We supply CNC lathes to small turning shops and fit them on site. We want to offer with them a floor-standing, side-entry loading robot that takes the finished part from the chuck and puts in the next blank.

1. Volume is 120 a year, built to order, at a works cost of no more than €9,000 each.
2. The maker is a machine builder working in plate, tube and milling. There is no money for dies, moulds or casting patterns, and its longest mill bed takes 1.3 m.
3. Carry 3 kg at the jaws. The first parts are 12 mm in diameter; another diameter may need new gripping pieces only.
4. Change part for blank in 5 s, chuck time excluded. That includes 900 mm in and out, and 60 mm on and off the chuck.
5. Travel at least 1,100 mm square to the spindle, 400 mm vertically, and 450 mm along the spindle. The jaws must get 550 mm from the base's centre along the spindle.
6. At the chuck there is a free circle of 280 mm for whatever grips the parts.
7. Everything that moves in and out stays in a strip 2.0 m long. When parked, nothing stands more than 450 mm from the base's centre towards the door.
8. Spindles lie 900 to 1,050 mm above the floor, and blanks up to 400 mm below them. The site can build a plinth of up to 400 mm.
9. The foot fits in 450 x 300 mm and takes M12 anchors. Total mass is at most 210 kg.
10. Place parts repeatably within 0.2 mm.
11. Supply is 220 V single phase, at most 1,500 W, and air at 6 bar.
12. If power or air fails, no axis may sink and no part may drop.
13. It works inside a fence. Stops follow IEC 60204-1, and teaching with the door open is limited to 250 mm/s.
14. Expect coolant mist and fine chips.

**Design reasoning**

**Five seconds at the chuck**

I assume 2 m/s² on each slide. If the tool moves twice as far as its slide, 900 mm of reach is 450 mm of slide travel: 2√(0.45/2) = 0.95 s each way. Four 60 mm moves on and off the chuck take 4 × 0.35 = 1.4 s. With 0.4 s for a half turn and 0.4 s for the jaws, the change takes 4.1 s.

A single gripper must leave with the part and come back with the blank. Two more reaches add 1.9 s and save only the half turn, so it needs 5.6 s before it has laid anything down. The head therefore carries two grippers back to back.

**1,100 mm of reach from a 2 m strip**

A plain sliding arm must be as long as its stroke plus about 210 mm of guide. It sweeps 1,100 + 1,100 + 210 = 2,410 mm, which is too long. I make the arm telescopic: it slides 630 mm on the upright, and a carriage on its other face slides as far again, 1,260 mm in all. With end screws and motor lead the sweep is about 1,805 mm.

A second servo could drive the carriage, but it needs its own drive and leads, and the €9,000 decides against it. A toothed belt runs round an idler at each end of the arm. One run is clamped to the upright's saddle and the other to the carriage, so the carriage moves twice as far as the arm.

**A beam that gets out of the doorway**

A fixed beam would have to carry the upright 734 mm out to put the jaws at 550 mm, and would stand there all day. Instead, the beam slides on the column and takes the upright with it. Parked, its outermost motor lead is 390 mm from the base's centre. The control box rides on the beam's back end and offsets part of the overhang.

The price is about 123 kg of moving mass, by my estimate. Fully out, it puts about 500 N m on the saddle, and the arm adds 120 N m across it. The worst of four 20 mm guide blocks carries 300 + 1,090 + 790 ≈ 2.2 kN, against a dynamic rating of about 17.7 kN. The centre of mass then lies about 270 mm from the base's centre, and the base reaches only 192 mm, so the machine must be anchored. The M16 levelling holes pass M12 anchors. Until these replace the levelling screws the foot is loose, and the beam, which has no brake, could be pushed out and tip the machine. A lock therefore stands on the saddle behind the beam. Its M8 screw goes through a hole in the parked beam's back wall, and comes out only when the machine is anchored; in work it is kept in the lock's foot.

Safe lifting is still missed. Even with the beam locked, the arm's 120 N m on 185 kg puts the centre of mass about 66 mm to one side, and the levelling screws stand only 92 mm out, so the machine must stay slung until it is anchored. Before release I must still work out lifting points whose slings clear the hood, with the weighed centre of mass between them, and a hold for the arm, which has no brake either. The model has neither.

The wrist works 313 to 763 mm above the base. A plinth of about 160 to 310 mm matches it to each lathe, so one column length serves all.

**Tube for the frame, aluminium for what moves**

Cast frames need patterns, so column, beam and upright are welded S235 box section with 8 mm walls. Beam and upright are stress-relieved, then skimmed 2 mm where rails and drives lie. That leaves 6 mm of thread for the beam rails' M5 screws. Lands 2 mm high stay standing between the rails as datum edges. The longest weldment is 1,138 mm.

The arm is one 6061 bar, 90 x 1,122 mm and 36 mm thick at the rail seats, with channels and windows. In steel it would weigh about 11 kg more, all of it on the lift. Saddles, lift plate, carriage plate and drive housings are milled from 6061, and dowels locate most joints from pedestal to grippers.

**Three ball screws of one pattern**

All three travel axes use a 20 mm screw in two 7002 angular-contact bearings, with a floating 6002 at the far end. Motors run at 3,000 rpm; screw efficiency is taken as 0.9.

- **Beam:** 123 kg × 2 m/s² = 246 N, plus about 40 N for rotor and screw. The 1.91 N m motor on a 20 mm lead gives 540 N.
- **Lift:** about 56 kg weighs 550 N and asks 0.97 N m on a 10 mm lead. A 20 mm lead would ask 1.94 N m for steady lifting alone, 81% of the motor's rated 2.39. The motor's brake holds 3.2 N m.
- **Arm:** carriage, head and payload count four times, as they move at twice the speed. (18 + 4 × 8.7) × 2 = 106 N before friction, rotor and screw, against 360 N.

At full reach the carriage's 85 N acts 590 mm beyond the last saddle block and bends the arm's overhang by about 0.04 mm.

**Turning and gripping**

A 3 kg part 99 mm off the wrist's axis asks 2.9 N m to hold. The half turn in 0.4 s needs about 84 rad/s², so 3 × 0.099² × 84 = 2.5 N m more, and the head and the motor's rotor add about 1 N m. The 0.32 N m servo with a 25:1 reducer gives 7.2 N m. Each jaw presses with 180 N into a 90° vee: four flanks × 127 N × 0.15 friction = 76 N along the blank. Only the fingers, nickel-plated 42CrMo4, change with the diameter.

The valves have two coils each and stay as they are without power. If air fails, a non-return valve and the grippers' closing springs keep the grip.

**What 120 a year allows**

Nothing here pays for a die. Covers, hood and chain brackets are laser-cut and folded or rolled, so each is a developed sheet with simple bends. Bearing caps, idlers and spacers are turned. Guides, screws, motors, grippers, valves, cable chains and all electrics but the I/O board are bought.

**Leads across the moving joints**

A conduit loops from column to control box with slack for the beam's stroke. From there a duct leads to the lift chain and into the hollow upright. Slots lower down feed one chain to the arm and one to the carriage. Tubes to the head wind round the hub, so the wrist is limited to 270°.

**Building it and getting back in**

The saddle is screwed to the guide blocks from below, so it goes onto the beam before the beam is set on the column. Then follow the beam's lock, beam drive, lift plate, upright and lift drive. The arm is built aside with its rails, idlers and belt, then hung. Carriage, wrist and shelf come next, then electrics, chains and the hood. Grease nipples sit on the block ends, belt tension is set by four screws at each end of the arm, and the hood lifts off after eight screws and its earth lead.

**Against the brief**

- Volume and cost: not costed; a priced parts list must come before release. The doubling belt, welded tube and absence of tooling serve the aim.
- Mill bed: met, 1,138 mm.
- Payload: drives and wrist are sized for 3 kg in all, which finished part and blank share while both are held; grip to be tested with real parts. Other diameters: met by new fingers within the jaws' 10 mm stroke.
- Change in 5 s: 4.1 s calculated, to be tested.
- Travel: met, 1,260, 450 and 500 mm; the jaws get 632 mm out.
- Head circle: met, 236 mm.
- Strip and parking: met, about 1,805 and 390 mm.
- Spindle and blank heights: met, but only on a plinth.
- Foot and anchors: met, 385 x 240 mm; the anchors' pull on the plinth is still to be calculated.
- Mass: estimated at 185 kg, to be weighed.
- Repeatability: to be tested; I expect the belt's stretch and the wrist reducer's play, 99 mm from the part, to count most. There, 7 arcmin of play already makes 0.2 mm, so a reducer with clearly less must be specified.
- Power: to be tested. The motors' ratings add up to 1,850 W, so 1,500 W holds only if they don't all work at full power together. The draw at the cycle's worst moment must be worked out, and moves staggered if it is higher.
- Power or air failure: the lift and wrist have brakes; holding to be tested, as is the grip on the springs alone, 38 N a jaw.
- Stops and teaching speed: the circuit provides a category 1 stop and an enabling switch. It cuts the torque after 0.3 s, so from 1 m/s the slides must brake at 3.3 m/s², not 2; that asks about 480 N of the beam's 540. The controller must hold the tool to 250 mm/s, and so the arm's slide to 125 mm/s; to be tested.
- Mist and chips: to be tested. The guide blocks have end seals, but the rails have no bellows; I must still choose scrapers or covers for the arm's.

Two more weak spots stay open. The beam's load has about 16 times its rotor's inertia, which makes tuning slower; if it won't settle in time, it needs a motor with a heavier rotor. The buffers suit homing and teaching speed only; at full speed the controller must stop each axis. If that fails, the beam strikes with 123 × 1² / 2 ≈ 62 J, plus about 10 J from rotor and screw, so each axis must get buffers for its energy at full speed.

design.py (build123d, millimetres) builds the pieces and their assembly, and ends with product, the parts list, where each made piece names the folder of its shop programs. Its other words: bodies: what moves as one, the first standing still; joins: how the copies of a body hold; joints: a tree, each at 0 in the pose drawn; loops: pins that close a linkage; couples: gears, screws, belts and cables; cables: drawn only; order: each copy with the way it comes from, and how far; show: about six seconds of the product at work; stands: false if it is held, hung or bolted down; mounted: what a wall, door or bench holds; yearly: how many are made in a year; spec: the ratings, loads, sizes and flows of such a product; drives: what moves each axis; tools: tool points with their payload; unit: two parts of one bought reducer or screw. Part 1 of 4:

FILE: design.py
"""Side-entry loading robot for CNC lathes: travelling beam, lift, telescopic arm and a twin-gripper wrist."""
import itertools
import math
from dataclasses import dataclass, replace
from functools import cache

from build123d import *

UP, DOWN, RIGHT, LEFT, BACK, FRONT = (0, 0, 1), (0, 0, -1), (1, 0, 0), (-1, 0, 0), (0, 1, 0), (0, -1, 0)
CUT = Mode.SUBTRACT
PITCH = {3: 0.5, 4: 0.7, 5: 0.8, 6: 1, 8: 1.25, 16: 2}
CLEARANCE = {3: 3.4, 4: 4.5, 5: 5.5, 6: 6.6, 8: 9}
COUNTERBORE = {3: 6.5, 4: 8, 5: 10, 6: 11, 8: 14}
STANDARD = {"Cap": "ISO4762", "Button": "ISO7380"}
LEAD_IN = 0.5
SKIM, FACED = 2, 1  # milled after welding off a tube where rails or a drive lie, and off a plate that carries an axis
LAND = 2  # height of the datum edges that rails and guide blocks are pushed against
DOWEL_FIT, REAM_STOCK, REAM_RUNOUT = 0.02, 0.3, 1.5  # a dowel is so tight in one piece and so free in the other
CLINCH_HOLE, STANDOFF_HOLE, POST_HOLE, ACCESS_HOLE, PLUG_D = 5.4, 4.2, 7.1, 10, 14

X_RANGE, Y_RANGE, Z_RANGE, WRIST_RANGE, JAW_RANGE = (-195, 305), (-420, 30), (-120, 510), (-90, 180), (-1, 4)

# Pedestal
BASE = (385, 240, 20)
LEVELLING_X, LEVELLING_Y = 152, 92
COLUMN = (200, 100, 8, 16)  # width, depth, wall, corner
COLUMN_TOP = 1009
GUSSET_FOOT, GUSSET_TIP, GUSSET_H, GUSSET_T, GUSSET_X, GUSSET_R = 42, 22, 80, 15, 58, 7
TOP_PLATE = (310, 200, 15 - FACED)
SADDLE_Y, SADDLE_T = (-145, 100), 15
SADDLE_Z = COLUMN_TOP + TOP_PLATE[2]
SADDLE_TOP = SADDLE_Z + SADDLE_T
COLUMN_BACK = COLUMN[1] / 2
HAND_HOLE, PORT_PLATE, SOCKET_Z, CONDUIT_Z = (110, 66, 10), (140, 96, 6), 200, 912  # two hand holes, each shut by a plate that is wired on the bench
PORT_FACE = COLUMN_BACK + PORT_PLATE[2]
CONDUIT_PORT, MAINS_PORT = (30, PORT_FACE, CONDUIT_Z), (-34, PORT_FACE, SOCKET_Z)
MACHINE_PORT, SAFETY_PORT = (6, PORT_FACE, SOCKET_Z), (38, PORT_FACE, SOCKET_Z)  # signals of the lathe; fence door, outside stop and reset
GLAND_PORTS = ((-30, COLUMN_BACK, 520), (30, COLUMN_BACK, 470))  # pendant lead and air
REGULATOR_AT = Pos(30, COLUMN_BACK, 370)
PENDANT, PENDANT_X, PENDANT_Z = (212, 44, 192), -12, 643
PENDANT_SCREEN, PENDANT_STOP = ((-62, 98), (34, 178)), (-84, 162)
HOLDER_W, HOLDER_T, HOLDER_LIP, HOLDER_GAP = 188, 2, 18, 6
HOLDER_TAB_Y, HOLDER_TAB_H = (12, 36), 16  # two tabs rise into the pendant's underside


@dataclass(frozen=True)
class Guide:
    """A profile rail and its block, to the catalogue's sizes."""
    name: str
    rail_w: float
    rail_h: float
    rail_seat: float
    screw: int
    height: float
    width: float
    body: float
    length: float
    holes: tuple


RAIL_PITCH, RAIL_END, BLOCK_GAP, NIPPLE = 60, 20, 4.5, (6, 2.5)
HG20 = Guide("linear guide HGH20CA", 20, 17.5, 9, 5, 30, 44, 51, 77, (36, 32))
HG15 = Guide("linear guide HGH15CA", 15, 15, 9.7, 4, 28, 34, 39, 61, (26, 26))
EG15 = Guide("linear guide EGH15CA", 15, 12.5, 7.2, 4, 24, 34, 40, 57, (26, 26))
ARM_RAIL_HOLE = 4.8  # the arm's long rails are ordered with their holes opened to ISO 273 coarse; the lands locate them

# Beam
BEAM = (120, 100, 8, 12)  # width, height, wall, corner
BEAM_X = (-690, 431)
BEAM_Z = SADDLE_TOP + HG20.height
BEAM_MID, BEAM_TOP = BEAM_Z - SKIM + BEAM[1] / 2, BEAM_Z - SKIM + BEAM[1]
BEAM_FLANGE_T, CAP_T = 15 - FACED, 3
WELD_BEVEL = 6  # round the flange's inner edge; its butt weld fills it flush with the tube
VENT_D = 3.5  # lets the air out of the shut tube while it is welded and stress-relieved
X_GAUGE, X_BLOCK_X, X_RAIL_START, X_RAIL_CUT = 38, 115, -472, (14, 19)  # holes and extra length
X_STOP, X_STOP_X, X_STOP_Y = (42, 36, 42), (-473, 368), -30
BUFFER_D, BUFFER_H = 14, 8
BEAM_LOCK, BEAM_LOCK_LEG, BEAM_LOCK_FOOT = (56, 34, 62), 8, 18  # width, depth, height; its leg's thickness and its foot's height
BEAM_LOCK_Y, BEAM_LOCK_Z = BEAM[0] / 2 + 3, SADDLE_TOP + 50  # clear of the beam's back, and the height of the hole in it

# Lift
LIFT_PLATE_X, LIFT_PLATE_T = BEAM_X[1] + BEAM_FLANGE_T, 15
LIFT_PLATE_Y, LIFT_PLATE_Z = (-88, 165), (1020, 1263)
UPRIGHT = (50, 100, 8, 9)  # along x, along y, wall, corner
UPRIGHT_FACE = LIFT_PLATE_X + LIFT_PLATE_T + HG15.height
UPRIGHT_X, UPRIGHT_Y, UPRIGHT_Z = UPRIGHT_FACE - SKIM + UPRIGHT[0] / 2, 30, (770, 1737)
UPRIGHT_FRONT, UPRIGHT_SIDE = UPRIGHT_Y - UPRIGHT[1] / 2, UPRIGHT_X + UPRIGHT[0] / 2
Y_GAUGE, Y_BLOCK_Z, Y_RAIL_START, Y_RAIL_HOLES = 30, (1045, 1228), 945, 13
Y_LAND_Z = (1010, 1705)
LIFT_STOP, LIFT_STOP_Z, LIFT_STOP_NOTCH = (43, 84, 40), 1707, (32, 24, 6.5)  # the notch clears the home switch
LIFT_BUFFER_X = LIFT_PLATE_X + BUFFER_D / 2 + 1 - UPRIGHT_FACE
FOOT_STOP, FOOT_STOP_HORN = (16, 24, 62), (12, 30)  # ends the upward stroke, and stands on the arm's saddle
CABLE_SLOTS, CABLE_SLOT_W = ((1548, 72), (976, 21), (815, 21)), 28  # height above the floor, and length
EDGE_T, EDGE_LIP = 1.5, 1.5  # of the strip that lines a slot
MOTOR_PORT = (UPRIGHT_SIDE, 57, 1707)
LIFT_DOG, LIFT_DOG_Z = (10, 10, 30), 1260

# Arm
ARM_W, ARM_H, ARM_Y = 36, 90, (-816, 306)
ARM_SADDLE_T, ARM_SADDLE_Y, ARM_SADDLE_Z, ARM_SADDLE_STEP = 12, (-80, 139), (768, 942), (72, 890)
ARM_BACK = UPRIGHT_FACE - ARM_SADDLE_T - EG15.height
ARM_FACE, ARM_X, ARM_Z = ARM_BACK - ARM_W, ARM_BACK - ARM_W / 2, 827
ARM_TOP = ARM_Z + ARM_H / 2
CHANNEL_H, CHANNEL_DEPTH = 48, 8
WINDOW, WINDOW_PITCH, WINDOWS, TALL_WINDOWS = (35, 40, 6.5), 47, 20, 2  # the tall ones take the nuts of the drive's housing
Z_GAUGE, Z_RAIL_START, Z_LAND_END = 37.5, 273, -600
Z_RAIL_CUTS = ((15, 0), (16, 0), (16, 0), (15, 28))  # holes and extra length: the first and the last end at a stop
SADDLE_BLOCK_Y, CARRIAGE_BLOCK_Y = (-45, 108), (-474, -374)
END_PLATE_T, TENSION_GAP, FORK_SLOT = 12, 3, 72
FORK, FORK_BASE, FORK_CHEEK, FORK_AXLE = (30, 48, 47), 12, 8, 38
IDLER_D, IDLER_W, IDLER_FLANGE, IDLER_RIM, AXLE_D, AXLE_SEAT = 44, 26, 50, 2, 10, 9.97
IDLER_Y = (ARM_Y[0] + TENSION_GAP + FORK_AXLE, ARM_Y[1] - TENSION_GAP - FORK_AXLE)
IDLER_BEARING, IDLER_SEAT = (10, 22, 6), 21.99  # an M7 seat for the turning outer ring of a 6900
IDLER_SPACER = 2.3  # leaves the idler end play in its fork
BELT_W, BELT_BACK, BELT_TOOTH, BELT_PITCH = 20, 1, 1.2, 5
CLAMP_X, CLAMP_W, CLAMP_Y, PAD_T, DIAMOND = (-15, 55), 38, (-45, -480), 5, 10  # the belt's ends butt in the saddle's clamp, seven teeth each
CLAMP_T = ARM_W / 2 + EG15.height - IDLER_D / 2 - BELT_BACK - BELT_TOOTH
IDLER_COVER, IDLER_COVER_FLANGE, IDLER_COVER_Y = (72, 54, 17), (62, 86), -780
BELT_WAY = 9  # under the cover's inner end
ARM_STOP, ARM_STOP_Y = (19, 60, 18), -645  # a backstop for the carriage
SADDLE_STOP, SADDLE_STOP_Z, SADDLE_STOP_Y = (37, 32), (-9, 21), (-608, 274)  # their buffers meet the saddle's edges and end the stroke
COVER_T = 1.5

# Carriage and wrist
CARRIAGE_T, CARRIAGE_Y, CARRIAGE_Z = 12, (-497, -298), (765, 882)
CARRIAGE_FACE = ARM_FACE - EG15.height - CARRIAGE_T
WRIST_Y, WRIST_Z, WRIST_TILT = -324, 733, 45
WRIST_PLATE_T, WRIST_PLATE_W, WRIST_PLATE_Z = 20, 52, (707, 881)
REDUCER, REDUCER_L, REDUCER_PILOT, REDUCER_PCD, REDUCER_SHAFT, REDUCER_RATIO = 42, 55, 26, 34, 10, 25
HUB_D, HUB_T, HUB_BARREL, HUB_SPIGOT, HUB_PCD, KEY_W, KEY_TOP = 40, 9, (20, 18), (16, 4), 30, 3, 6.2
HEAD_PLATE, HEAD_PLATE_END, FACE_PLATE = (8, 46, 236), 34, (4, 48, 76)
GRIPPER, GRIPPER_Z, GRIPPER_HOLES, GRIPPER_PORTS = (28, 48, 58), 1, (17, 24), ((-6, 6), 40)
JAW_Y, JAW_TOP, FINGER_W, FINGER_Y, FINGER_Z, WORK_D, WORK_Z = (4, 12), 76, 20, (3.5, 18), (60, 79, 111), 12, 98
FINGER_LEAD_IN, FINGER_R = 2, 3.2
JUNCTION, JUNCTION_AT = (20, 28, 44), Pos(CARRIAGE_FACE, -426, 856)
BRACKET_T = 3
SHELF_Z, SHELF_X, SHELF_Y, SHELF_LEG_Y, SHELF_LEG_TOP, SHELF_WEB = 670, (468, 524), -686, -436, 808, (86, 66)
SHELF_LIP = 12
SHELF_TIE_HOLE = (-492, 682)
MANIFOLD, VALVES_AT = (66, 40, 17), Pos(437, -458, SHELF_Z + BRACKET_T)  # the valves lie on the shelf, behind its web
VALVE, VALVE_Y, PRESSURE_SWITCH, PRESSURE_SWITCH_Y = (85, 10, 16), (2, 12.5), (30, 10, 13), -10
OUTLET_X, INLET_Y, VALVE_SOCKET_Y, MANIFOLD_PORT_Z, PUSH_IN = (-27, -17, -7, 3), 6, 12, 9, 12
ARM_SHELF_X, ARM_SHELF_Y = 525, -719
HANGER_X, HANGER_Y, HANGER_H = (470, 492, 530), (-125, -84), 35

# Ball screw drive, alike on the three travel axes: z along the screw from the motor's flange, y away from the link
AXIS_H, DRIVE_W, DRIVE_TOP, FOOT_T, FOOT_L, FOOT_RELIEF = 44, 64, 32, 16, 44, 11
HOUSING_L, MOTOR_WALL, BEARING_WALL, END_WALL = 100, 12, 28, 16
X_FOOT, X_END_FOOT = 35, (42, 30)  # on the beam the feet reach down from under the cover
SCREW_D, JOURNAL_D, DRIVE_END_D, DRIVE_END = 20, 15, 12, (42, 60)
SCREW_BEARING, BEARING_SHOULDER = (15, 32, 9), 26
CAP_D, CAP_FLANGE, CAP_SPIGOT, CAP_GAP, CAP_PCD = 52, 6, 4.3, 0.3, 42  # the gap lets the cap clamp the outer rings
SEAT_END = HOUSING_L + CAP_GAP - CAP_SPIGOT
SEAT_START = SEAT_END - 2 * SCREW_BEARING[2]
SPACER_L, LOCKNUT_L, COUPLING_Z = 8, 8, (17, 57)
NUT_D, NUT_L, NUT_FLANGE, NUT_FLATS, NUT_FLANGE_T, NUT_PCD = 36, 44, 58, 44, 10, 47
NUT_BRACKET_W, NUT_BRACKET_L, POST_FOOT = 50, 32, (16, 62)
NUT_FLOAT = 0.6  # the nut finds its place on the screw before it is tightened
SWITCH, SWITCH_NOSE, OVERTRAVEL, HOME_WAY = (17, 17, 28), 8, 1.5, 35  # a nut's bracket passes 2 mm over its switches


@dataclass(frozen=True)
class Servo:
    """A servo motor's face and length, to the usual 80, 60 and 40 mm frames, its rated torque and the diameter of its coupling."""
    frame: float
    length: float
    pilot: float
    pcd: float
    shaft: float
    shaft_l: float
    flange: float
    torque: float
    coupling: float = 0


SERVO, BRAKE_SERVO = Servo(60, 76, 50, 70, 14, 30, 7, 1.27, 34), Servo(80, 138, 70, 90, 19, 35, 8, 2.39, 40)
BEAM_SERVO = Servo(60, 102, 50, 70, 14, 30, 7, 1.91, 34)
WRIST_SERVO, ENCODER_L = Servo(40, 80, 30, 46, 8, 25, 5, 0.32), 22


@dataclass(frozen=True, eq=False)
class Drive:
    """Where a drive stands, its length to the end block, its nut along it, its stroke, its lead, the nut's height and its motor."""
    at: Location
    span: float
    nut: float
    stroke: tuple
    lead: float
    reach: float
    motor: Servo = SERVO
    nut_turn: float = 0

    @property
    def switches(self):
        """Overtravel just past both ends of the stroke, and home before the far one; the lift's home switch is on its plate."""
        near, far = sorted(self.nut - sum(self.axis) * travel for travel in self.stroke)
        edge = NUT_BRACKET_L / 2 + OVERTRAVEL
        return near - edge, *([] if self.axis == DOWN else [far + edge - HOME_WAY]), far + edge

    @property
    def nut_at(self):
        return self.at * Pos(0, 0, self.nut) * Rot(0, 0, self.nut_turn)

    @property
    def end_at(self):
        return self.at * Pos(0, 0, self.span)

    @property
    def axis(self):
        return tuple(round(v) for v in Plane(self.at).z_dir)

    @property
    def top(self):
        return tuple(round(v) for v in Plane(self.at).y_dir)


def frame(origin, x_dir, z_dir):
    return Location(Plane(origin, x_dir, z_dir))


X_SCREW_Z = 1126
X_DRIVE = Drive(frame((-541, SKIM - BEAM[0] / 2 - AXIS_H, X_SCREW_Z), UP, RIGHT), 941, 455, X_RANGE, 20, X_SCREW_Z - SADDLE_TOP, BEAM_SERVO)
Y_DRIVE = Drive(frame((UPRIGHT_X, UPRIGHT_FRONT + UPRIGHT[1] - SKIM + AXIS_H, 1660), LEFT, DOWN), 685, 585, Y_RANGE, 10, UPRIGHT_X - UPRIGHT_FACE + HG15.height, BRAKE_SERVO, 180)
Z_DRIVE = Drive(frame((ARM_X, -718, ARM_TOP + AXIS_H), LEFT, BACK), 846, 670, Z_RANGE, 20, ARM_W / 2 + EG15.height)
DRIVES = (X_DRIVE, Y_DRIVE, Z_DRIVE)
X_COVER_Z, X_COVER_LEG, Y_COVER_LEG, Z_COVER_LEG, Z_COVER_END = (-125, 971), -38, -27, -26, 947

# Control box on the beam
HOOD_X, HOOD_W, HOOD_H, HOOD_R = (-680, 135), 360, 262, 135
HOOD_SCREW_X, HOOD_SCREW_PITCH, HOOD_SCREW_H = 107, 254, 13
TRAY_T, TRAY_LIP, TRAY_INSET = 2, 28, 4
HOOD_PLAY = 0.3  # on each side of the floor, so that the coated hood drops over its lips
TRAY_SIDE = HOOD_W / 2 - COVER_T - HOOD_PLAY
PANEL, PANEL_SPACER = (720, 250, 2), (16, 15)
PANEL_POSTS = ((-447, -166), -161)  # clinched into the floor, under the panel's overhang
BOX_AT = Pos(sum(HOOD_X) / 2, 0, BEAM_TOP)
PANEL_Z = BEAM_TOP + TRAY_T + PANEL_SPACER[1]
PANEL_AT = Pos(sum(HOOD_X) / 2, -45, PANEL_Z + PANEL[2])
AMPLIFIER, AMPLIFIER_X, CONTROLLER, CONTROLLER_X = (42, 160, 135), (-290.5, -232.5, -174.5, -116.5), (45, 160, 110), -45
BOARD, BOARD_HOLES, BOARD_POST, BOARD_AT = (130, 80, 1.6), ((-60, -35), (-60, 35), (0, -19), (0, 19), (60, -35), (60, 35)), 10, PANEL_AT * Pos(85, -62, 0)
BOARD_PLUGS = {"supply": (-44, 30), "controller": (-3, 30), "relay": (32, 30), "fan": (47, 30), "brake": (54, 19),
               "X": (-45, -30), "Y": (-25, -30), "lift home": (-7, -30), "Z": (11, -30), "tool": (37, -30)}
FILTER, FILTER_AT = (50, 70, 40), PANEL_AT * Pos(230, -60, 0)
DIN_L, DIN_AT = 330, PANEL_AT * Pos(180, 50, 0)
DIN_UNITS = {"Power supply-1": (-130, 40, 90, 100), "Safety relay-1": (-80, 45, 99, 110), "Contactor-1": (-25, 45, 77, 85), "Contactor-2": (22, 45, 77, 85),
             "Breaker-1": (68, 36, 82, 70), "Terminal row-1": (125, 70, 48, 40)}  # place on the rail and size
FAN, FAN_HOLES, FAN_SLOTS, FAN_AT = (80, 25), 35.75, (4, 6.5), Pos(-430, 124, BEAM_TOP + TRAY_T)
AIR_FILTER, MAT, FILTER_GASKET, OUTLET_H = (86, 14), (76, 10), (78, 84, 1.5), 170  # one under the fan, one on the hood's left end
TRAY_END_LIP, FLOOR_SEAL = 12.5, 3.5  # a lip at each end shuts the gap under the duct, and the hood squeezes its sponge strip to 2.5 mm
CONDUIT_INLET, CONDUIT_THREAD, MAINS_THREAD = (-140, 140, BEAM_TOP), 32, 25
GROMMET_AT, GROMMET_D = Pos(-650, -154, BEAM_TOP), 22
GROMMET_LEADS = {"motor": (6, 4, 2), "encoder": (6, -4, 2), "switches": (4, 0, -5)}  # diameter and place of the beam drive's leads
DUCT_X, DUCT_Y, DUCT_H, DUCT_POST = (120, 354), (-107, -21), 58, (326, 1245, 1307)
DUCT_Z = BEAM_TOP + PANEL_SPACER[1]
DUCT_GROMMET, DUCT_PLAY = 14, 0.5
LANE, LAYER, DUCT_LEAD_Z, HOME_LEAD = 6.2, 4, 18, (3, -35)  # the leads lie side by side in two layers, and the lift's home lead beside them
DUCT_LEADS = {"lift motor": (6, 3, 1), "lift encoder": (6, 2, 1), "arm motor": (6, 1, 1), "arm encoder": (5, 0, 1), "wrist motor": (6, -1, 1), "wrist encoder": (6, -2, 1),
              "tool": (6, -3, 1), "lift switches": (4, 3, -1), "arm switches": (4, 2, -1), "upright earth": (3, 1, -1), "arm earth": (3, -1, -1),
              "carriage earth": (3, -2, -1), "air": (6, -3, -1)}  # diameter, lane and layer
LIFT_BRACKET, LIFT_BRACKET_LIP = ((40, 1500), (40, 1685), (-97, 1685), (-97, 1577), (-26, 1506), (-20, 1500)), 37
ARM_BRACKET_X, ARM_BRACKET_Y, ARM_BRACKET_H = (470, 528), -108, 34

# Cable chains: drawn with straight runs, without the lean and camber that they take up in use
LINK_PITCH, LINK_WALL, LINK_BAR, CHAIN_END, CHAIN_HOLE, CHEEK, LINK_PLAY = 36, 3, 2.5, 39, 29, 9, 4.5


@dataclass(frozen=True, eq=False)
class Chain:
    """A cable chain. From its first pin it runs along x, turns toward z, and comes back to its last pin at x = end."""
    name: str
    at: Location
    width: float
    height: float
    radius: float
    links: int
    end: float
    bodies: tuple
    joint: str
    sense: int
    stroke: tuple

    @cache
    def pins(self, travel=0):
        """The pins, one pitch apart on two straights and a half circle, with the far end moved by travel."""
        def point(s):
            turn = min(max(s - run, 0) / self.radius, math.pi)
            return min(s, run) + self.radius * math.sin(turn) - max(s - run - math.pi * self.radius, 0), self.radius * (1 - math.cos(turn))

        end = self.end + self.sense * travel
        run = (self.links * LINK_PITCH - math.pi * self.radius + end) / 2
        for _ in range(5):
            pins, s = [point(0)], 0
            for _ in range(self.links):
                for _ in range(7):
                    s += LINK_PITCH - math.dist(point(s), pins[-1])
                pins.append(point(s))
            run += (end - pins[-1][0]) / 2
        return pins

    def headings(self, travel=0):
        return [math.degrees(math.atan2(abs(b[1] - a[1]), b[0] - a[0])) for a, b in itertools.pairwise(self.pins(travel))]

    def bends(self, travel=0):
        return [b - a for a, b in itertools.pairwise([0, *self.headings(travel), 180])]

    def places(self):
        return [self.at * Pos(x, 0, z) * Rot(0, -turn, 0) for (x, z), turn in zip(self.pins(), self.headings())]

    @property
    def middle(self):
        return self.links // 2

    @property
    def end_at(self):
        return self.at * Pos(self.end, 0, 2 * self.radius) * Rot(0, 180, 0)


LIFT_CHAIN = Chain("Lift chain", frame((326, -62, 1328), UP, RIGHT), 70, 32, 97, 22, 362, ("beam", "upright"), "Y", 1, Y_RANGE)
ARM_CHAIN = Chain("Arm chain", frame((496, -756, ARM_TOP + BRACKET_T + 12), FRONT, UP), 48, 24, 45, 26, -636, ("arm", "upright"), "Z", 1, Z_RANGE)
# the tool chain's upper end, which hangs on the upright
TOOL_CHAIN = Chain("Tool chain", frame((497, -144, CABLE_SLOTS[2][0]), FRONT, DOWN), 50, 30, 63.5, 25, 414, ("upright", "carriage"), "Z", -2, Z_RANGE)
CHAINS = (LIFT_CHAIN, ARM_CHAIN, TOOL_CHAIN)

# Where the pieces stand
BASE_AT, COLUMN_AT, TOP_PLATE_AT, SADDLE_AT = Pos(0, 0, 0), Pos(0, 0, BASE[2]), Pos(0, 0, COLUMN_TOP), Pos(0, 0, SADDLE_Z)
GUSSETS_AT = [*(frame((x, s * COLUMN_BACK, BASE[2]), (0, s, 0), UP) for s in (-1, 1) for x in (-GUSSET_X, GUSSET_X)),
              *(frame((s * COLUMN[0] / 2, 0, z), (s, 0, 0), way) for z, way in ((BASE[2], UP), (COLUMN_TOP, DOWN)) for s in (-1, 1))]
HOLDER_AT, PENDANT_AT = Pos(PENDANT_X, COLUMN_BACK, PENDANT_Z), Pos(PENDANT_X, COLUMN_BACK + HOLDER_GAP, PENDANT_Z)
SOCKET_PLATE_AT, CONDUIT_PLATE_AT = (frame((0, COLUMN_BACK, z), RIGHT, BACK) for z in (SOCKET_Z, CONDUIT_Z))
BEAM_AT, BEAM_FLANGE_AT = Pos(0, 0, BEAM_MID), Pos(BEAM_X[1], 0, BEAM_MID)
X_RAILS_AT = [frame((X_RAIL_START, y, BEAM_Z), RIGHT, DOWN) for y in (-X_GAUGE, X_GAUGE)]
X_BLOCKS_AT = [frame((x, y, BEAM_Z), RIGHT, DOWN) for x in (-X_BLOCK_X, X_BLOCK_X) for y in (-X_GAUGE, X_GAUGE)]
X_STOPS_AT = [Pos(x, X_STOP_Y, BEAM_Z) * Rot(0, 0, turn) for x, turn in zip(X_STOP_X, (180, 0))]
BEAM_LOCK_AT = Pos(0, BEAM_LOCK_Y, SADDLE_TOP)
LIFT_PLATE_AT = Pos(LIFT_PLATE_X, LIFT_PLATE_Y[0], LIFT_PLATE_Z[0])
UPRIGHT_AT, LIFT_STOP_AT = Pos(UPRIGHT_X, UPRIGHT_Y, UPRIGHT_Z[0]), Pos(UPRIGHT_FACE, UPRIGHT_Y, LIFT_STOP_Z)
Y_RAILS_AT = [frame((UPRIGHT_FACE, UPRIGHT_Y + y, Y_RAIL_START), UP, LEFT) for y in (-Y_GAUGE, Y_GAUGE)]
Y_BLOCKS_AT = [frame((UPRIGHT_FACE, UPRIGHT_Y + y, z), UP, LEFT) for z in Y_BLOCK_Z for y in (-Y_GAUGE, Y_GAUGE)]
LIFT_DOG_AT, FOOT_STOP_AT = Pos(UPRIGHT_FACE - SKIM, UPRIGHT_Y, LIFT_DOG_Z), Pos(UPRIGHT_FACE, UPRIGHT_Y, ARM_SADDLE_Z[1])
ARM_SADDLE_AT, ARM_AT = Pos(UPRIGHT_FACE, ARM_SADDLE_Y[0], ARM_SADDLE_Z[0]), Pos(ARM_X, 0, ARM_Z)
Z_RAILS_AT = [frame((x, Z_RAIL_START, ARM_Z + z), FRONT, way) for x, way in ((ARM_BACK, RIGHT), (ARM_FACE, LEFT)) for z in (Z_GAUGE, -Z_GAUGE)]
SADDLE_BLOCKS_AT = [frame((ARM_BACK, y, ARM_Z + z), FRONT, RIGHT) for y in SADDLE_BLOCK_Y for z in (Z_GAUGE, -Z_GAUGE)]
CARRIAGE_BLOCKS_AT = [frame((ARM_FACE, y, ARM_Z + z), FRONT, LEFT) for y in CARRIAGE_BLOCK_Y for z in (Z_GAUGE, -Z_GAUGE)]
ARM_ENDS_AT = [Pos(ARM_X, y, ARM_Z) * Rot(0, 0, turn) for y, turn in zip(ARM_Y, (0, 180))]
FORKS_AT = [at * Pos(0, TENSION_GAP, 0) for at in ARM_ENDS_AT]
IDLERS_AT = [Pos(ARM_X, y, ARM_Z) for y in IDLER_Y]
CLAMPS_AT = [frame((ARM_X + s * (IDLER_D / 2 + BELT_BACK + BELT_TOOTH), y, ARM_Z), BACK, (s, 0, 0)) for s, y in zip((1, -1), CLAMP_Y)]
PADS_AT = [at * Pos(0, 0, -BELT_BACK - BELT_TOOTH) for at in CLAMPS_AT]
IDLER_COVERS_AT = [frame((ARM_X + s * ARM_W / 2, IDLER_COVER_Y, ARM_Z), FRONT, (s, 0, 0)) for s in (1, -1)]
ARM_STOP_AT = Pos(ARM_FACE, ARM_STOP_Y, ARM_Z - Z_GAUGE)
SADDLE_STOPS_AT = [Pos(ARM_BACK, y, ARM_Z + Z_GAUGE) * Rot(turn, 180, 0) for y, turn in zip(SADDLE_STOP_Y, (0, 180))]
CARRIAGE_AT, WRIST_AT = Pos(CARRIAGE_FACE, CARRIAGE_Y[0], CARRIAGE_Z[0]), frame((CARRIAGE_FACE, WRIST_Y, WRIST_Z), FRONT, LEFT)
WRIST_MOTOR_AT = WRIST_AT * Pos(0, 0, -REDUCER_L)
HEAD_AT = Pos(CARRIAGE_FACE - WRIST_PLATE_T - 2 - HUB_T - HEAD_PLATE[0], WRIST_Y, WRIST_Z) * Rot(-WRIST_TILT, 0, 0)
HUB_AT = HEAD_AT * frame((HEAD_PLATE[0], 0, 0), BACK, RIGHT)
GRIPPERS_AT = [HEAD_AT * Pos(-GRIPPER[0] / 2, 0, 0) * Rot(turn, 0, 0) * Pos(0, 0, GRIPPER_Z) for turn in (0, 180)]
JAWS_AT = [at * Rot(0, 0, turn) for at in GRIPPERS_AT for turn in (0, 180)]
FITTINGS_AT = [at * frame((x, GRIPPER[1] / 2, GRIPPER_PORTS[1]), UP, BACK) for at in GRIPPERS_AT for x in GRIPPER_PORTS[0]]
SHELF_AT, ARM_SHELF_AT = Pos(CARRIAGE_FACE, CARRIAGE_Y[0], SHELF_Z), Pos(ARM_FACE, ARM_Y[0] - END_PLATE_T, ARM_TOP)
HANGER_AT, DUCT_AT = Pos(0, UPRIGHT_FRONT, TOOL_CHAIN.at.position.Z + TOOL_CHAIN.height / 2), Pos(DUCT_X[0], 0, DUCT_Z)
AIR_FILTERS_AT = [FAN_AT * Pos(0, 0, -TRAY_T), frame((HOOD_X[0], 0, BEAM_TOP + OUTLET_H), BACK, RIGHT)]
FLOOR_SEALS_AT = [Pos(x, 0, BEAM_TOP + TRAY_T) * Rot(0, 0, turn) for x, turn in ((HOOD_X[0] + TRAY_INSET, 180), (HOOD_X[1] - TRAY_INSET, 0))]
DUCT_GROMMET_AT = Pos(HOOD_X[1] - COVER_T / 2, 0, DUCT_Z)
LIFT_BRACKET_AT = Pos(UPRIGHT_SIDE, *LIFT_BRACKET[-1])
ARM_BRACKET_AT = Pos(ARM_BRACKET_X[0], UPRIGHT_FRONT, ARM_CHAIN.end_at.position.Z + ARM_CHAIN.height / 2)
TOOL_PLUG_AT = Pos(TOOL_CHAIN.at.position.X, -498, SHELF_Z + BRACKET_T)
AMPLIFIERS_AT, CONTROLLER_AT = [PANEL_AT * Pos(x, 0, 0) for x in AMPLIFIER_X], PANEL_AT * Pos(CONTROLLER_X, 0, 0)
SWITCHES_AT = [d.at * Pos(0, -AXIS_H, z) for d in DRIVES for z in d.switches]
HOME_SWITCH_AT = frame((UPRIGHT_FACE - SKIM - LIFT_DOG[0] - 2 - SWITCH_NOSE, UPRIGHT_Y, LIFT_PLATE_Z[1]), FRONT, LEFT)
EDGES_AT = [frame((UPRIGHT_X, UPRIGHT_FRONT, z), LEFT, BACK) for z, _ in CABLE_SLOTS]
# Earth studs, by the piece that each is welded to; the column's is inside, behind the upper hand hole
STUDS_AT = {"Column": frame((CONDUIT_PORT[0], COLUMN[2] - COLUMN_BACK, CONDUIT_Z), DOWN, BACK), "Beam": frame((108, 20, BEAM_TOP), BACK, UP),
            "Box floor": frame((108, 100, BEAM_TOP + TRAY_T), BACK, UP), "Hood duct end": frame((HOOD_X[1] - COVER_T, 70, 1260), UP, LEFT),
            "Upright": frame((UPRIGHT_SIDE, MOTOR_PORT[1], 1660), UP, RIGHT), "Arm shelf": frame((505, -742, ARM_TOP), BACK, DOWN),
            "Tool shelf": frame((CARRIAGE_FACE, -460, 717), DOWN, RIGHT), "Socket plate": frame((0, COLUMN_BACK, SOCKET_Z - 22), LEFT, FRONT)}
LIFT_BUFFERS_AT, FOOT_BUFFER_AT = [frame((LIFT_BUFFER_X, y, 0), RIGHT, DOWN) for y in (-Y_GAUGE, Y_GAUGE)], Pos(LIFT_BUFFER_X, 0, FOOT_STOP_HORN[1])
SADDLE_BUFFER_AT = frame((-EG15.height - ARM_SADDLE_T / 2, 0, SADDLE_STOP_Z[1] - BUFFER_D / 2 - 0.5), RIGHT, BACK)
BEAM_BUFFER_AT, ARM_BUFFER_AT = frame((0, 0, SADDLE_TOP - 4 - BEAM_Z), UP, LEFT), frame((-12, 0, 0), RIGHT, BACK)
BUFFERS_AT = [*(at * BEAM_BUFFER_AT for at in X_STOPS_AT), *(LIFT_STOP_AT * at for at in LIFT_BUFFERS_AT), ARM_STOP_AT * ARM_BUFFER_AT,
              *(at * SADDLE_BUFFER_AT for at in SADDLE_STOPS_AT), FOOT_STOP_AT * FOOT_BUFFER_AT]


@dataclass(frozen=True)
class Screws:
    """One screwed joint. Its places lie on the tapped piece's face, z toward the heads, which bear at grip and are sunk so deep."""
    d: int
    length: float
    places: tuple
    grip: float
    sunk: float = 0
    head: str = "Cap"

    @property
    def name(self):
        return f"{self.head} screw M{self.d}x{self.length}"

    def at(self, *frames):
        return replace(self, places=tuple(f * p for f in frames for p in self.places))


@dataclass(frozen=True)
class Dowels:
    """The ISO 2338 pins that locate one joint. Their places lie on the face of the piece in which they are pressed so deep."""
    d: int
    length: int
    places: tuple
    deep: float
    at = Screws.at

    @property
    def name(self):
        return f"Dowel {self.d}x{self.length}"


def spots(way, points):
    return tuple(Location(Plane(p, z_dir=way)) for p in points)


def grid(way, *axes):
    return spots(way, itertools.product(*(a if isinstance(a, (tuple, list)) else [a] for a in axes)))


def both(offset, about=0):
    return about - offset, about + offset


def on_circle(pcd, z, way=UP):
    return grid(way, both(pcd / math.sqrt(8)), both(pcd / math.sqrt(8)), z)


def rail_screws(guide, count):
    return Screws(guide.screw, 16, grid(UP, [RAIL_END + RAIL_PITCH * k for k in range(count)], 0, 0), guide.rail_seat, guide.rail_h - guide.rail_seat)


def rail_length(holes, more=0):
    return 2 * RAIL_END + RAIL_PITCH * (holes - 1) + more


def block_screws(guide, plate):
    grip = 7 if guide is HG20 else 7.5
    return Screws(guide.screw, 12, grid(UP, both(guide.holes[0] / 2), both(guide.holes[1] / 2), guide.height), grip, plate - grip)


def chain_screws(chain, x, side):
    places = grid((0, 0, side), x, both(chain.width / 2 - CHEEK / 2), side * chain.height / 2)
    return Screws(4, 25, places, BRACKET_T + PANEL_SPACER[1], head="Button") if side > 0 else Screws(4, 12, places, BRACKET_T, head="Button")


def clinch_nuts(sheet, *joints):
    """Where the nuts of screwed joints stand, on the far face of a thin sheet."""
    return [p * Pos(0, 0, -sheet) * Rot(180, 0, 0) for s in joints for p in s.places]


# Screwed joints, set with medium threadlocker on all that moves
LEVELLING = Screws(16, 25, grid(UP, both(LEVELLING_X), -LEVELLING_Y, BASE[2]), 25 - BASE[2])
SADDLE_SCREWS = Screws(8, 20, grid(UP, (-132, -44, 44, 132), both(77), SADDLE_Z), 6.5, 8.5)
HOLDER_SCREWS = Screws(5, 10, grid(BACK, both(60), COLUMN_BACK, (PENDANT_Z + 40, PENDANT_Z + 160)), HOLDER_T, head="Button")
PORT_PLATE_SCREWS = Screws(5, 12, grid(UP, both(62), both(40), 0), PORT_PLATE[2], head="Button")
REGULATOR_SCREWS = Screws(5, 12, grid(BACK, both(27), 0, 0), 4)
X_RAIL_SCREWS, X_BLOCK_SCREWS = rail_screws(HG20, X_RAIL_CUT[0]).at(*X_RAILS_AT), block_screws(HG20, SADDLE_T).at(*X_BLOCKS_AT)
X_STOP_SCREWS = Screws(6, 20, grid(DOWN, (11, 31), both(10), 0), 12.5, X_STOP[2])
BEAM_LOCK_SCREWS = Screws(6, 30, grid(UP, both(18), BEAM_LOCK_Y + 21, SADDLE_TOP), BEAM_LOCK_FOOT)
# The screw that locks the parked beam: kept in the lock's foot in work, and set in its leg until the machine is anchored
LOCK_SCREW_KEPT = Screws(8, 20, grid(BACK, 0, BEAM_LOCK_Y + BEAM_LOCK[1], SADDLE_TOP + BEAM_LOCK_FOOT / 2), 0)
LOCK_SCREW_SET = Screws(8, 20, grid(BACK, 0, BEAM_LOCK_Y + BEAM_LOCK_LEG, BEAM_LOCK_Z), 0)
POST_SCREWS = Screws(6, 20, grid(LEFT, -X_DRIVE.reach, both(12), both(23)), 8.5, 6.5)
LIFT_PLATE_SCREWS = Screws(8, 20, grid(RIGHT, LIFT_PLATE_X, (-36, 0, 36), both(28, BEAM_MID)), 6.5, 8.5)
Y_RAIL_SCREWS, Y_BLOCK_SCREWS = rail_screws(HG15, Y_RAIL_HOLES).at(*Y_RAILS_AT), block_screws(HG15, LIFT_PLATE_T).at(*Y_BLOCKS_AT)
LIFT_STOP_SCREWS = Screws(6, 40, grid(LEFT, 0, both(20), 9), 33.5, LIFT_STOP[0] - 33.5)
FOOT_STOP_SCREWS = Screws(6, 16, grid(LEFT, 0, 0, (41, 54)), FOOT_STOP[0] - 6.5, 6.5)
LIFT_DOG_SCREWS = Screws(3, 16, grid(LEFT, 0, 0, both(9)), LIFT_DOG[0] - 3, 3)
Y_NUT_SCREWS = Screws(6, 20, grid(LEFT, -Y_DRIVE.reach, both(16), both(9)), 8.5, 6.5)
Z_NUT_SCREWS = Screws(6, 16, grid(LEFT, -Z_DRIVE.reach, both(16), both(9)), 5.5, 6.5)
ARM_SADDLE_SCREWS = Screws(6, 12, grid(LEFT, UPRIGHT_FACE, both(25, UPRIGHT_Y), (790, 855, 920)), 5.5, 6.5)
Z_RAIL_SCREWS = [rail_screws(EG15, holes).at(at) for at, (holes, _) in zip(Z_RAILS_AT, Z_RAIL_CUTS)]
SADDLE_BLOCK_SCREWS, CARRIAGE_BLOCK_SCREWS = block_screws(EG15, ARM_SADDLE_T).at(*SADDLE_BLOCKS_AT), block_screws(EG15, CARRIAGE_T).at(*CARRIAGE_BLOCKS_AT)
END_PLATE_SCREWS = Screws(5, 20, spots(FRONT, ((0, 0, 36), (-10, 0, -36), (10, 0, -36))), END_PLATE_T)
PULL_SCREWS = Screws(5, 25, grid(FRONT, 0, TENSION_GAP, both(DIAMOND + 1)), END_PLATE_T + TENSION_GAP)
PUSH_SCREWS = Screws(5, 16, grid(FRONT, both(DIAMOND), -END_PLATE_T, 0), 16 - END_PLATE_T - TENSION_GAP)
PAD_SCREWS = Screws(3, 20, grid(UP, (-10, 20, 50), both(14), -BELT_BACK - BELT_TOOTH), 15, CLAMP_T)
CLAMP_SCREWS = Screws(4, 16, spots(UP, [(x, y, CLAMP_T) for x, y in ((-DIAMOND, 0), (DIAMOND, 0), (0, -DIAMOND), (0, DIAMOND))]), 7.5, 4.5)
IDLER_COVER_SCREWS = Screws(3, 8, grid(UP, both(17), both(38), 0), COVER_T, head="Button")
ARM_STOP_SCREWS = Screws(6, 25, grid(LEFT, 0, (-20, -47), 0), ARM_STOP[0] - 6.5, 6.5)
SADDLE_STOP_SCREWS = Screws(6, 40, grid(LEFT, 0, (-8, -24), 0), SADDLE_STOP[0] - 6.5, 6.5)
ARM_SHELF_SCREWS = Screws(4, 12, grid(UP, ARM_X, (-780, -738), ARM_TOP), BRACKET_T)
WRIST_PLATE_SCREWS = Screws(5, 25, grid(LEFT, CARRIAGE_FACE, both(17, WRIST_Y), (782, 822, 862)), WRIST_PLATE_T - 5.5, 5.5)
REDUCER_SCREWS = Screws(4, 20, on_circle(REDUCER_PCD, 0), 14, WRIST_PLATE_T - 14)
WRIST_MOTOR_SCREWS = Screws(4, 12, on_circle(WRIST_SERVO.pcd, 0, DOWN)[::3], WRIST_SERVO.flange)
HUB_SCREWS = Screws(4, 12, on_circle(HUB_PCD, 0, DOWN), HEAD_PLATE[0] - 4.4, 4.4)
GRIPPER_SCREWS = Screws(4, 40, grid(LEFT, GRIPPER[0] / 2, both(GRIPPER_HOLES[0]), GRIPPER_HOLES[1]), GRIPPER[0] + FACE_PLATE[0], head="Button")
FINGER_SCREWS = Screws(3, 10, grid(BACK, 0, JAW_Y[1], (64.5, 72.5)), 3, 3)
SHELF_SCREWS = Screws(5, 12, grid(LEFT, CARRIAGE_FACE, (-474, -446), (775, 800)), BRACKET_T, head="Button")
JUNCTION_SCREWS = Screws(3, 25, grid(LEFT, 0, 0, both(12)), JUNCTION[0] - 3, 3)
VALVE_SCREWS = Screws(3, 20, grid(UP, both(27), -13, 0), MANIFOLD[2])
TOOL_PLUG_SCREWS = Screws(3, 8, grid(UP, both(23), 0, 0), 5)
FOOT_SCREWS, X_FOOT_SCREWS = (Screws(6, 25, grid(BACK, x, -AXIS_H, (19, 60)), FOOT_T) for x in (both(10), (8 - X_FOOT, 10)))
Z_FOOT_BOLTS = Screws(6, 45, FOOT_SCREWS.at(Pos(0, (CHANNEL_H - ARM_H) / 2, 0)).places, FOOT_T + (ARM_H - CHANNEL_H) / 2)  # through the arm's flange, into nuts
END_FOOT_SCREWS = Screws(6, 25, grid(BACK, both(10), -AXIS_H, (END_WALL + 12, END_WALL + 34)), FOOT_T)
X_END_FOOT_SCREWS = Screws(6, 25, grid(BACK, (8 - X_END_FOOT[0], 25), -AXIS_H, END_WALL + 7), FOOT_T)
MOTOR_SCREWS = {motor: Screws(d, length, on_circle(motor.pcd, 0, DOWN), motor.flange) for motor, d, length in ((SERVO, 5, 16), (BEAM_SERVO, 5, 16), (BRAKE_SERVO, 6, 20))}
CAP_SCREWS = Screws(4, 16, on_circle(CAP_PCD, HOUSING_L), CAP_FLANGE + CAP_GAP)
NUT_SCREWS = Screws(6, 20, on_circle(NUT_PCD, NUT_BRACKET_L / 2), NUT_FLANGE_T)
SWITCH_SCREWS = Screws(3, 20, grid(BACK, both(5), 0, 14), SWITCH[1] - 3, 3)
SIDE_SCREWS = Screws(4, 8, grid(RIGHT, DRIVE_W / 2, both(16), 7), COVER_T, head="Button")
TOP_SCREWS = Screws(4, 8, grid(BACK, both(15), DRIVE_TOP, 7), COVER_T, head="Button")
COVER_SCREWS = {X_DRIVE: (SIDE_SCREWS, SIDE_SCREWS), Y_DRIVE: (TOP_SCREWS.at(Pos(0, 0, HOUSING_L - BEARING_WALL)), TOP_SCREWS), Z_DRIVE: (SIDE_SCREWS, TOP_SCREWS)}
PANEL_SCREWS = Screws(6, 30, grid(UP, (-620, -352, 70), both(35), BEAM_TOP), TRAY_T + PANEL_SPACER[1] + PANEL[2])
PANEL_POST_SCREWS = Screws(4, 8, grid(UP, *PANEL_POSTS, PANEL_Z), PANEL[2], head="Button")
DUCT_SCREWS = Screws(6, 30, grid(UP, (170, 310), -40, BEAM_TOP), PANEL_SPACER[1] + BRACKET_T)
HOOD_SCREWS = [Screws(4, 6, grid((0, s, 0), [HOOD_SCREW_X - HOOD_SCREW_PITCH * k for k in range(4)], s * TRAY_SIDE, BEAM_TOP + HOOD_SCREW_H),
                      COVER_T + HOOD_PLAY, head="Button") for s in (-1, 1)]
UNIT_SCREWS = Screws(4, 8, grid(UP, 0, both(AMPLIFIER[1] / 2 + 8), 0), 3)
FILTER_SCREWS = Screws(4, 8, grid(UP, 0, both(FILTER[1] / 2 + 8), 0), 3)
DIN_SCREWS = Screws(4, 6, grid(UP, (-145, 0, 145), 0, 0), 1, head="Button")
BOARD_SCREWS = Screws(3, 8, spots(UP, [(x, y, 0) for x, y in BOARD_HOLES]), BOARD[2], head="Button")
FAN_SCREWS = Screws(4, 35, grid(UP, both(FAN_HOLES), both(FAN_HOLES), 0), TRAY_T + FAN[1])
OUTLET_SCREWS = Screws(4, 8, FAN_SCREWS.places, COVER_T, head="Button")
LIFT_BRACKET_SCREWS = Screws(5, 10, grid(RIGHT, UPRIGHT_SIDE, (0, 26), (1612, 1670)), BRACKET_T, head="Button")
ARM_BRACKET_SCREWS, HANGER_SCREWS = (Screws(5, 10, grid(FRONT, both(8, UPRIGHT_X), UPRIGHT_FRONT, z), BRACKET_T, head="Button") for z in (1010, 854))
CHAIN_SCREWS = {(c, s): chain_screws(c, s * CHAIN_HOLE, 1 if c is LIFT_CHAIN and s < 0 else -1) for c in CHAINS for s in (-1, 1)}
START_SCREWS, END_SCREWS = {c: CHAIN_SCREWS[c, -1].at(c.at) for c in CHAINS}, {c: CHAIN_SCREWS[c, 1].at(c.end_at) for c in CHAINS}
PORT_THREADS = Screws(5, 4, grid(BACK, GRIPPER_PORTS[0], GRIPPER[1] / 2, GRIPPER_PORTS[1]), 0)
BUFFER_STUD = Screws(4, 6, (Location(),), 0)
FLOOR_NUTS = clinch_nuts(TRAY_T, *HOOD_SCREWS)
PANEL_NUTS = clinch_nuts(PANEL[2], UNIT_SCREWS.at(*AMPLIFIERS_AT, CONTROLLER_AT), FILTER_SCREWS.at(FILTER_AT), DIN_SCREWS.at(DIN_AT))
KEY_HOLES_AT = [Pos(p.position.X, p.position.Y, BEAM_TOP) for p in SIDE_SCREWS.at(X_DRIVE.at).places]  # a key reaches the beam's screw cover through them

SADDLE_DOWELS = Dowels(8, 20, grid(UP, both(88), 77, SADDLE_Z), 10)
LIFT_PLATE_DOWELS = Dowels(8, 20, grid(RIGHT, LIFT_PLATE_X, both(36), BEAM_MID), 10)
ARM_SADDLE_DOWELS = Dowels(8, 16, grid(LEFT, UPRIGHT_FACE, UPRIGHT_Y, (782, 928)), UPRIGHT[2] - SKIM)
WRIST_PLATE_DOWELS = Dowels(8, 16, grid(LEFT, CARRIAGE_FACE, WRIST_Y, (790, 854)), 8)
GRIPPER_DOWELS = Dowels(4, 12, grid(LEFT, GRIPPER[0] / 2, both(15), 38), 7)
FOOT_DOWELS, END_FOOT_DOWELS, X_END_FOOT_DOWELS = (Dowels(6, 24, grid(BACK, x, -AXIS_H, z), 24 - FOOT_T) for x, z in ((0, (17, 67)), (0, (22, 52)), (both(14), END_WALL + 7)))
FEET = {X_DRIVE: (X_FOOT_SCREWS, FOOT_DOWELS), Y_DRIVE: (FOOT_SCREWS, FOOT_DOWELS), Z_DRIVE: (Z_FOOT_BOLTS, FOOT_DOWELS)}
END_FEET = {d: (X_END_FOOT_SCREWS, X_END_FOOT_DOWELS) if d is X_DRIVE else (END_FOOT_SCREWS, END_FOOT_DOWELS) for d in DRIVES}


# Features
def block(x, y, z, mode=Mode.ADD):
    """A box between two values on each axis."""
    with Locations((sum(x) / 2, sum(y) / 2, sum(z) / 2)):
        Box(abs(x[1] - x[0]), abs(y[1] - y[0]), abs(z[1] - z[0]), mode=mode)


def rod(d, z0, z1, mode=Mode.ADD, at=(Location(),)):
    """A cylinder along z between two heights, at each place."""
    with Locations(*(p * Pos(0, 0, (z0 + z1) / 2) for p in at)):
        Cylinder(d / 2, abs(z1 - z0), mode=mode)


def lead_in(d, z, way, at=Location()):
    """The chamfer at the mouth of a bore along z, which opens up (1) or down (-1)."""
    with Locations(at * Pos(0, 0, z - way * LEAD_IN / 2) * Rot(90 - 90 * way, 0, 0)):
        Cone(d / 2, d / 2 + LEAD_IN, LEAD_IN, mode=CUT)


def seen_from(at, joints):
    return [s.at(at.inverse()) for s in joints]


def clearance_holes(*joints, at=Location()):
    """Clearance holes and counterbores of screwed joints, in the piece that stands at that place."""
    for s in seen_from(at, joints):
        rod(CLEARANCE[s.d], 0, s.grip, CUT, s.places)
        if s.sunk:
            rod(COUNTERBORE[s.d], s.grip, s.grip + s.sunk, CUT, s.places)

def thread_depth(s):
    return math.ceil(2 * (s.length - s.grip + 1.5 * PITCH[s.d])) / 2


def tapped_holes(*joints, at=Location(), through=0):
    """Tapped holes of screwed joints: through a wall of that thickness, or blind with the core drilled deeper."""
    for s in seen_from(at, joints):
        rod(s.d, 0, -(through or thread_depth(s)), CUT, s.places)
        if not through:
            rod(s.d - PITCH[s.d], 0, -thread_depth(s) - 2 * PITCH[s.d], CUT, s.places)


def reamed(d, depth, places, blind):
    """Reamed holes up or down z from each place; a blind one is drilled deeper."""
    rod(d, 0, depth, CUT, places)
    if blind:
        rod(round(d - REAM_STOCK, 1), 0, depth + math.copysign(REAM_RUNOUT, depth), CUT, places)


def dowel_seats(*joints, at=Location(), through=0):
    """The holes in which dowels are pressed: through a wall of that thickness, or blind."""
    for s in seen_from(at, joints):
        reamed(s.d - DOWEL_FIT, -(through or s.deep), s.places, not through)


def dowel_holes(*joints, at=Location(), through=0):
    """The holes of the piece that slips over dowels."""
    for s in seen_from(at, joints):
        reamed(s.d + DOWEL_FIT, through or s.length - s.deep + 0.5, s.places, not through)


def box_holes(nuts, sheet, key_hole, at):
    """A sheet's holes for its clinch nuts, and its key holes."""
    rod(CLINCH_HOLE, 0, -sheet, CUT, [at.inverse() * p for p in nuts])
    rod(key_hole, 0, HOOD_H, CUT, [at.inverse() * p for p in KEY_HOLES_AT])


def grille(at, depth):
    """Slots over the round of the fan, cut up or down z from a place."""
    with BuildSketch() as slots:
        for offset in (FAN_SLOTS[1] * k for k in range(-5, 6)):
            with Locations((0, offset)):
                SlotOverall(round(2 * math.sqrt((FAN[0] / 2 - 3) ** 2 - offset ** 2)), FAN_SLOTS[0])
    extrude(at * slots.sketch, depth, mode=CUT)


def outline(points, plane=Plane.XY, radius=0):
    """A closed outline on a plane, with rounded corners if a radius is given."""
    with BuildSketch() as sketch:
        Polygon(*points, align=None)
        if radius:
            fillet(sketch.vertices(), radius)
    return plane * sketch.sketch


def rounded(w, h, r, plane=Plane.XY, centre=(0, 0)):
    return outline([(centre[0] + x * w / 2, centre[1] + y * h / 2) for x, y in ((-1, -1), (1, -1), (1, 1), (-1, 1))], plane, r)


def folded(points, t, plane, r=None):
    """The section of a sheet folded square along points: they lie on one face, and the metal is on their left."""
    path, r = [Vector(p) for p in points], r or t
    ways = [(b - a).normalized() for a, b in itertools.pairwise(path)]
    lefts = [Vector(-w.Y, w.X) * t for w in ways]
    other = [p + n for p, n in zip(path, [lefts[0], *(a + b for a, b in itertools.pairwise(lefts)), lefts[-1]])]
    with BuildSketch() as sketch:
        Polygon(*[(p.X, p.Y) for p in path + other[::-1]], align=None)
        for k, (a, b) in enumerate(itertools.pairwise(ways), 1):
            inner, outer = (other[k], path[k]) if a.cross(b).Z > 0 else (path[k], other[k])
            for corner, radius in ((inner, r), (outer, r + t)):
                fillet(sketch.vertices().sort_by_distance(corner)[0], radius)
    return plane * sketch.sketch


def flange(start, end, out, up, height, t):
    """A flange folded square off a sheet's edge, which runs from start to end on the face that becomes the inside."""
    start, run = Vector(start), Vector(end) - Vector(start)
    plane = Plane(start, Vector(out), Vector(out).cross(Vector(up)))
    extrude(folded([(t, height), (t, 0), (-t, 0)], t, plane), run.length, dir=run.normalized())


def tube(size, plane, length):
    w, h, wall, r = size
    extrude(rounded(w, h, r, plane), length, dir=plane.z_dir)
    extrude(rounded(w - 2 * wall, h - 2 * wall, r - wall, plane), length, dir=plane.z_dir, mode=CUT)


def turned(points):
    """A solid of revolution about z, from (diameter, z) points."""
    revolve(outline([(d / 2, z) for d, z in points], Plane.XZ), Axis.Z)


def drive_screws(drive):
    """What a drive screws into the link that carries it."""
    return FEET[drive][0].at(drive.at), END_FEET[drive][0].at(drive.end_at), SWITCH_SCREWS.at(*(drive.at * Pos(0, -AXIS_H, z) for z in drive.switches))


def drive_dowels(drive):
    return FEET[drive][1].at(drive.at), END_FEET[drive][1].at(drive.end_at)


# Pedestal
def make_base_plate():
    with BuildPart() as plate:
        extrude(rounded(*BASE[:2], 4), BASE[2])
        # M16 for the levelling screws; once the plate is shimmed, four M12 anchors go through these holes instead
        tapped_holes(LEVELLING, LEVELLING.at(Rot(0, 0, 180)), through=BASE[2])
    return plate.part


def make_column():
    with BuildPart() as column:
        tube(COLUMN, Plane.XY, COLUMN_TOP - BASE[2])
        for z in (SOCKET_Z, CONDUIT_Z):
            extrude(rounded(*HAND_HOLE, Plane.XZ.offset(-COLUMN_BACK), (0, z - BASE[2])), COLUMN[2], dir=FRONT, mode=CUT)
        tapped_holes(HOLDER_SCREWS, REGULATOR_SCREWS.at(REGULATOR_AT), PORT_PLATE_SCREWS.at(SOCKET_PLATE_AT, CONDUIT_PLATE_AT), at=COLUMN_AT, through=COLUMN[2])
        rod(16, 0, -COLUMN[2], CUT, [COLUMN_AT.inverse() * p for p in spots(BACK, GLAND_PORTS)])
    return column.part


def port_plate(*ports):
    """The lid of a hand hole, tapped for sockets or a gland"""
    with BuildPart() as plate:
        extrude(rounded(*PORT_PLATE[:2], 6), PORT_PLATE[2])
        for d, (x, _, _) in ports:
            rod(d, 0, PORT_PLATE[2], CUT, [Pos(x, 0)])
        clearance_holes(PORT_PLATE_SCREWS)
    return plate.part


def make_socket_plate():
    return port_plate((MAINS_THREAD, MAINS_PORT), (16, MACHINE_PORT), (16, SAFETY_PORT))


def make_conduit_plate():
    return port_plate((CONDUIT_THREAD, CONDUIT_PORT))


def make_gusset():
    with BuildPart() as gusset:
        extrude(outline([(0, 0), (GUSSET_FOOT, 0), (GUSSET_TIP, GUSSET_H), (0, GUSSET_H)], Plane.XZ), GUSSET_T / 2, both=True)
        fillet(gusset.edges().filter_by(Axis.Y).sort_by_distance((GUSSET_TIP, 0, GUSSET_H))[0], GUSSET_R)
    return gusset.part


def make_top_plate():
    with BuildPart() as plate:
        extrude(rounded(*TOP_PLATE[:2], 2), TOP_PLATE[2])
        tapped_holes(SADDLE_SCREWS, at=TOP_PLATE_AT, through=TOP_PLATE[2])
        dowel_seats(SADDLE_DOWELS, at=TOP_PLATE_AT, through=TOP_PLATE[2])
    return plate.part


def make_saddle():
    edge = HG20.width / 2 - X_GAUGE
    with BuildPart() as plate:
        block(both(TOP_PLATE[0] / 2), SADDLE_Y, (0, SADDLE_T))
        block(both(TOP_PLATE[0] / 2), (edge, edge + 12), (0, SADDLE_T + LAND))
        clearance_holes(SADDLE_SCREWS, X_BLOCK_SCREWS, POST_SCREWS.at(X_DRIVE.nut_at), at=SADDLE_AT)
        dowel_holes(SADDLE_DOWELS, at=SADDLE_AT, through=SADDLE_T)
        tapped_holes(BEAM_LOCK_SCREWS, at=SADDLE_AT, through=SADDLE_T)
    return plate.part


def make_pendant_holder():
    with BuildPart() as holder:
        depth = PENDANT[1] + 11
        extrude(folded([(0, PENDANT[2]), (0, -HOLDER_T), (depth, -HOLDER_T), (depth, HOLDER_LIP)], HOLDER_T, Plane.YZ), HOLDER_W / 2, both=True)
        for s in (-1, 1):
            flange(*((s * HOLDER_W / 2, y, 0) for y in HOLDER_TAB_Y), (s, 0, 0), UP, HOLDER_TAB_H, HOLDER_T)
        clearance_holes(HOLDER_SCREWS, at=HOLDER_AT)
    return holder.part


# Beam
def skim_beam(x):
    """The faces of the rails and of the drive, milled square to each other."""
    block(x, both(BEAM[0] / 2), (-BEAM[1] / 2, SKIM - BEAM[1] / 2), CUT)
    block(x, (-BEAM[0] / 2, SKIM - BEAM[0] / 2), both(BEAM[1] / 2), CUT)


def make_beam():
    with BuildPart() as beam:
        tube(BEAM, Plane.YZ.offset(BEAM_X[0]), BEAM_X[1] - BEAM_X[0])
        skim_beam(BEAM_X)
        block((X_RAIL_START, X_RAIL_START + rail_length(*X_RAIL_CUT)), both(X_GAUGE - HG20.rail_w / 2), (-BEAM[1] / 2, SKIM - BEAM[1] / 2))  # left standing between the rails
        dowel_seats(*drive_dowels(X_DRIVE), at=BEAM_AT, through=BEAM[2])
        tapped_holes(X_RAIL_SCREWS, X_STOP_SCREWS.at(*X_STOPS_AT), *drive_screws(X_DRIVE), PANEL_SCREWS, DUCT_SCREWS, at=BEAM_AT, through=BEAM[2])
        rod(CLEARANCE[8], 0, -BEAM[2], CUT, [BEAM_AT.inverse() * p for p in grid(BACK, -X_RANGE[0], BEAM[0] / 2, BEAM_LOCK_Z)])  # stands before the lock when parked
    return beam.part


def make_beam_flange():
    with BuildPart() as plate:
        extrude(rounded(*BEAM[:2], BEAM[3], Plane.YZ), BEAM_FLANGE_T)
        chamfer(plate.faces().sort_by(Axis.X)[0].edges(), WELD_BEVEL)
        skim_beam((0, BEAM_FLANGE_T))
        dowel_seats(LIFT_PLATE_DOWELS, at=BEAM_FLANGE_AT, through=BEAM_FLANGE_T)
        tapped_holes(LIFT_PLATE_SCREWS, at=BEAM_FLANGE_AT, through=BEAM_FLANGE_T)
    return plate.part


def make_beam_cap():
    with BuildPart() as cap:
        extrude(rounded(BEAM[0] - BEAM[2], BEAM[1] - BEAM[2], BEAM[3] - BEAM[2] / 2, Plane.YZ), -CAP_T)
        rod(VENT_D, 0, CAP_T, CUT, grid(LEFT, 0, 0, 0))
    return cap.part


def make_beam_stop():
    length, width, height = X_STOP
    with BuildPart() as stop:
        extrude(outline([(0, 0), (0, -height), (15, -height), (length, -18), (length, 0)], Plane.XZ), width / 2, both=True)
        clearance_holes(X_STOP_SCREWS)
        tapped_holes(BUFFER_STUD.at(BEAM_BUFFER_AT))
    return stop.part
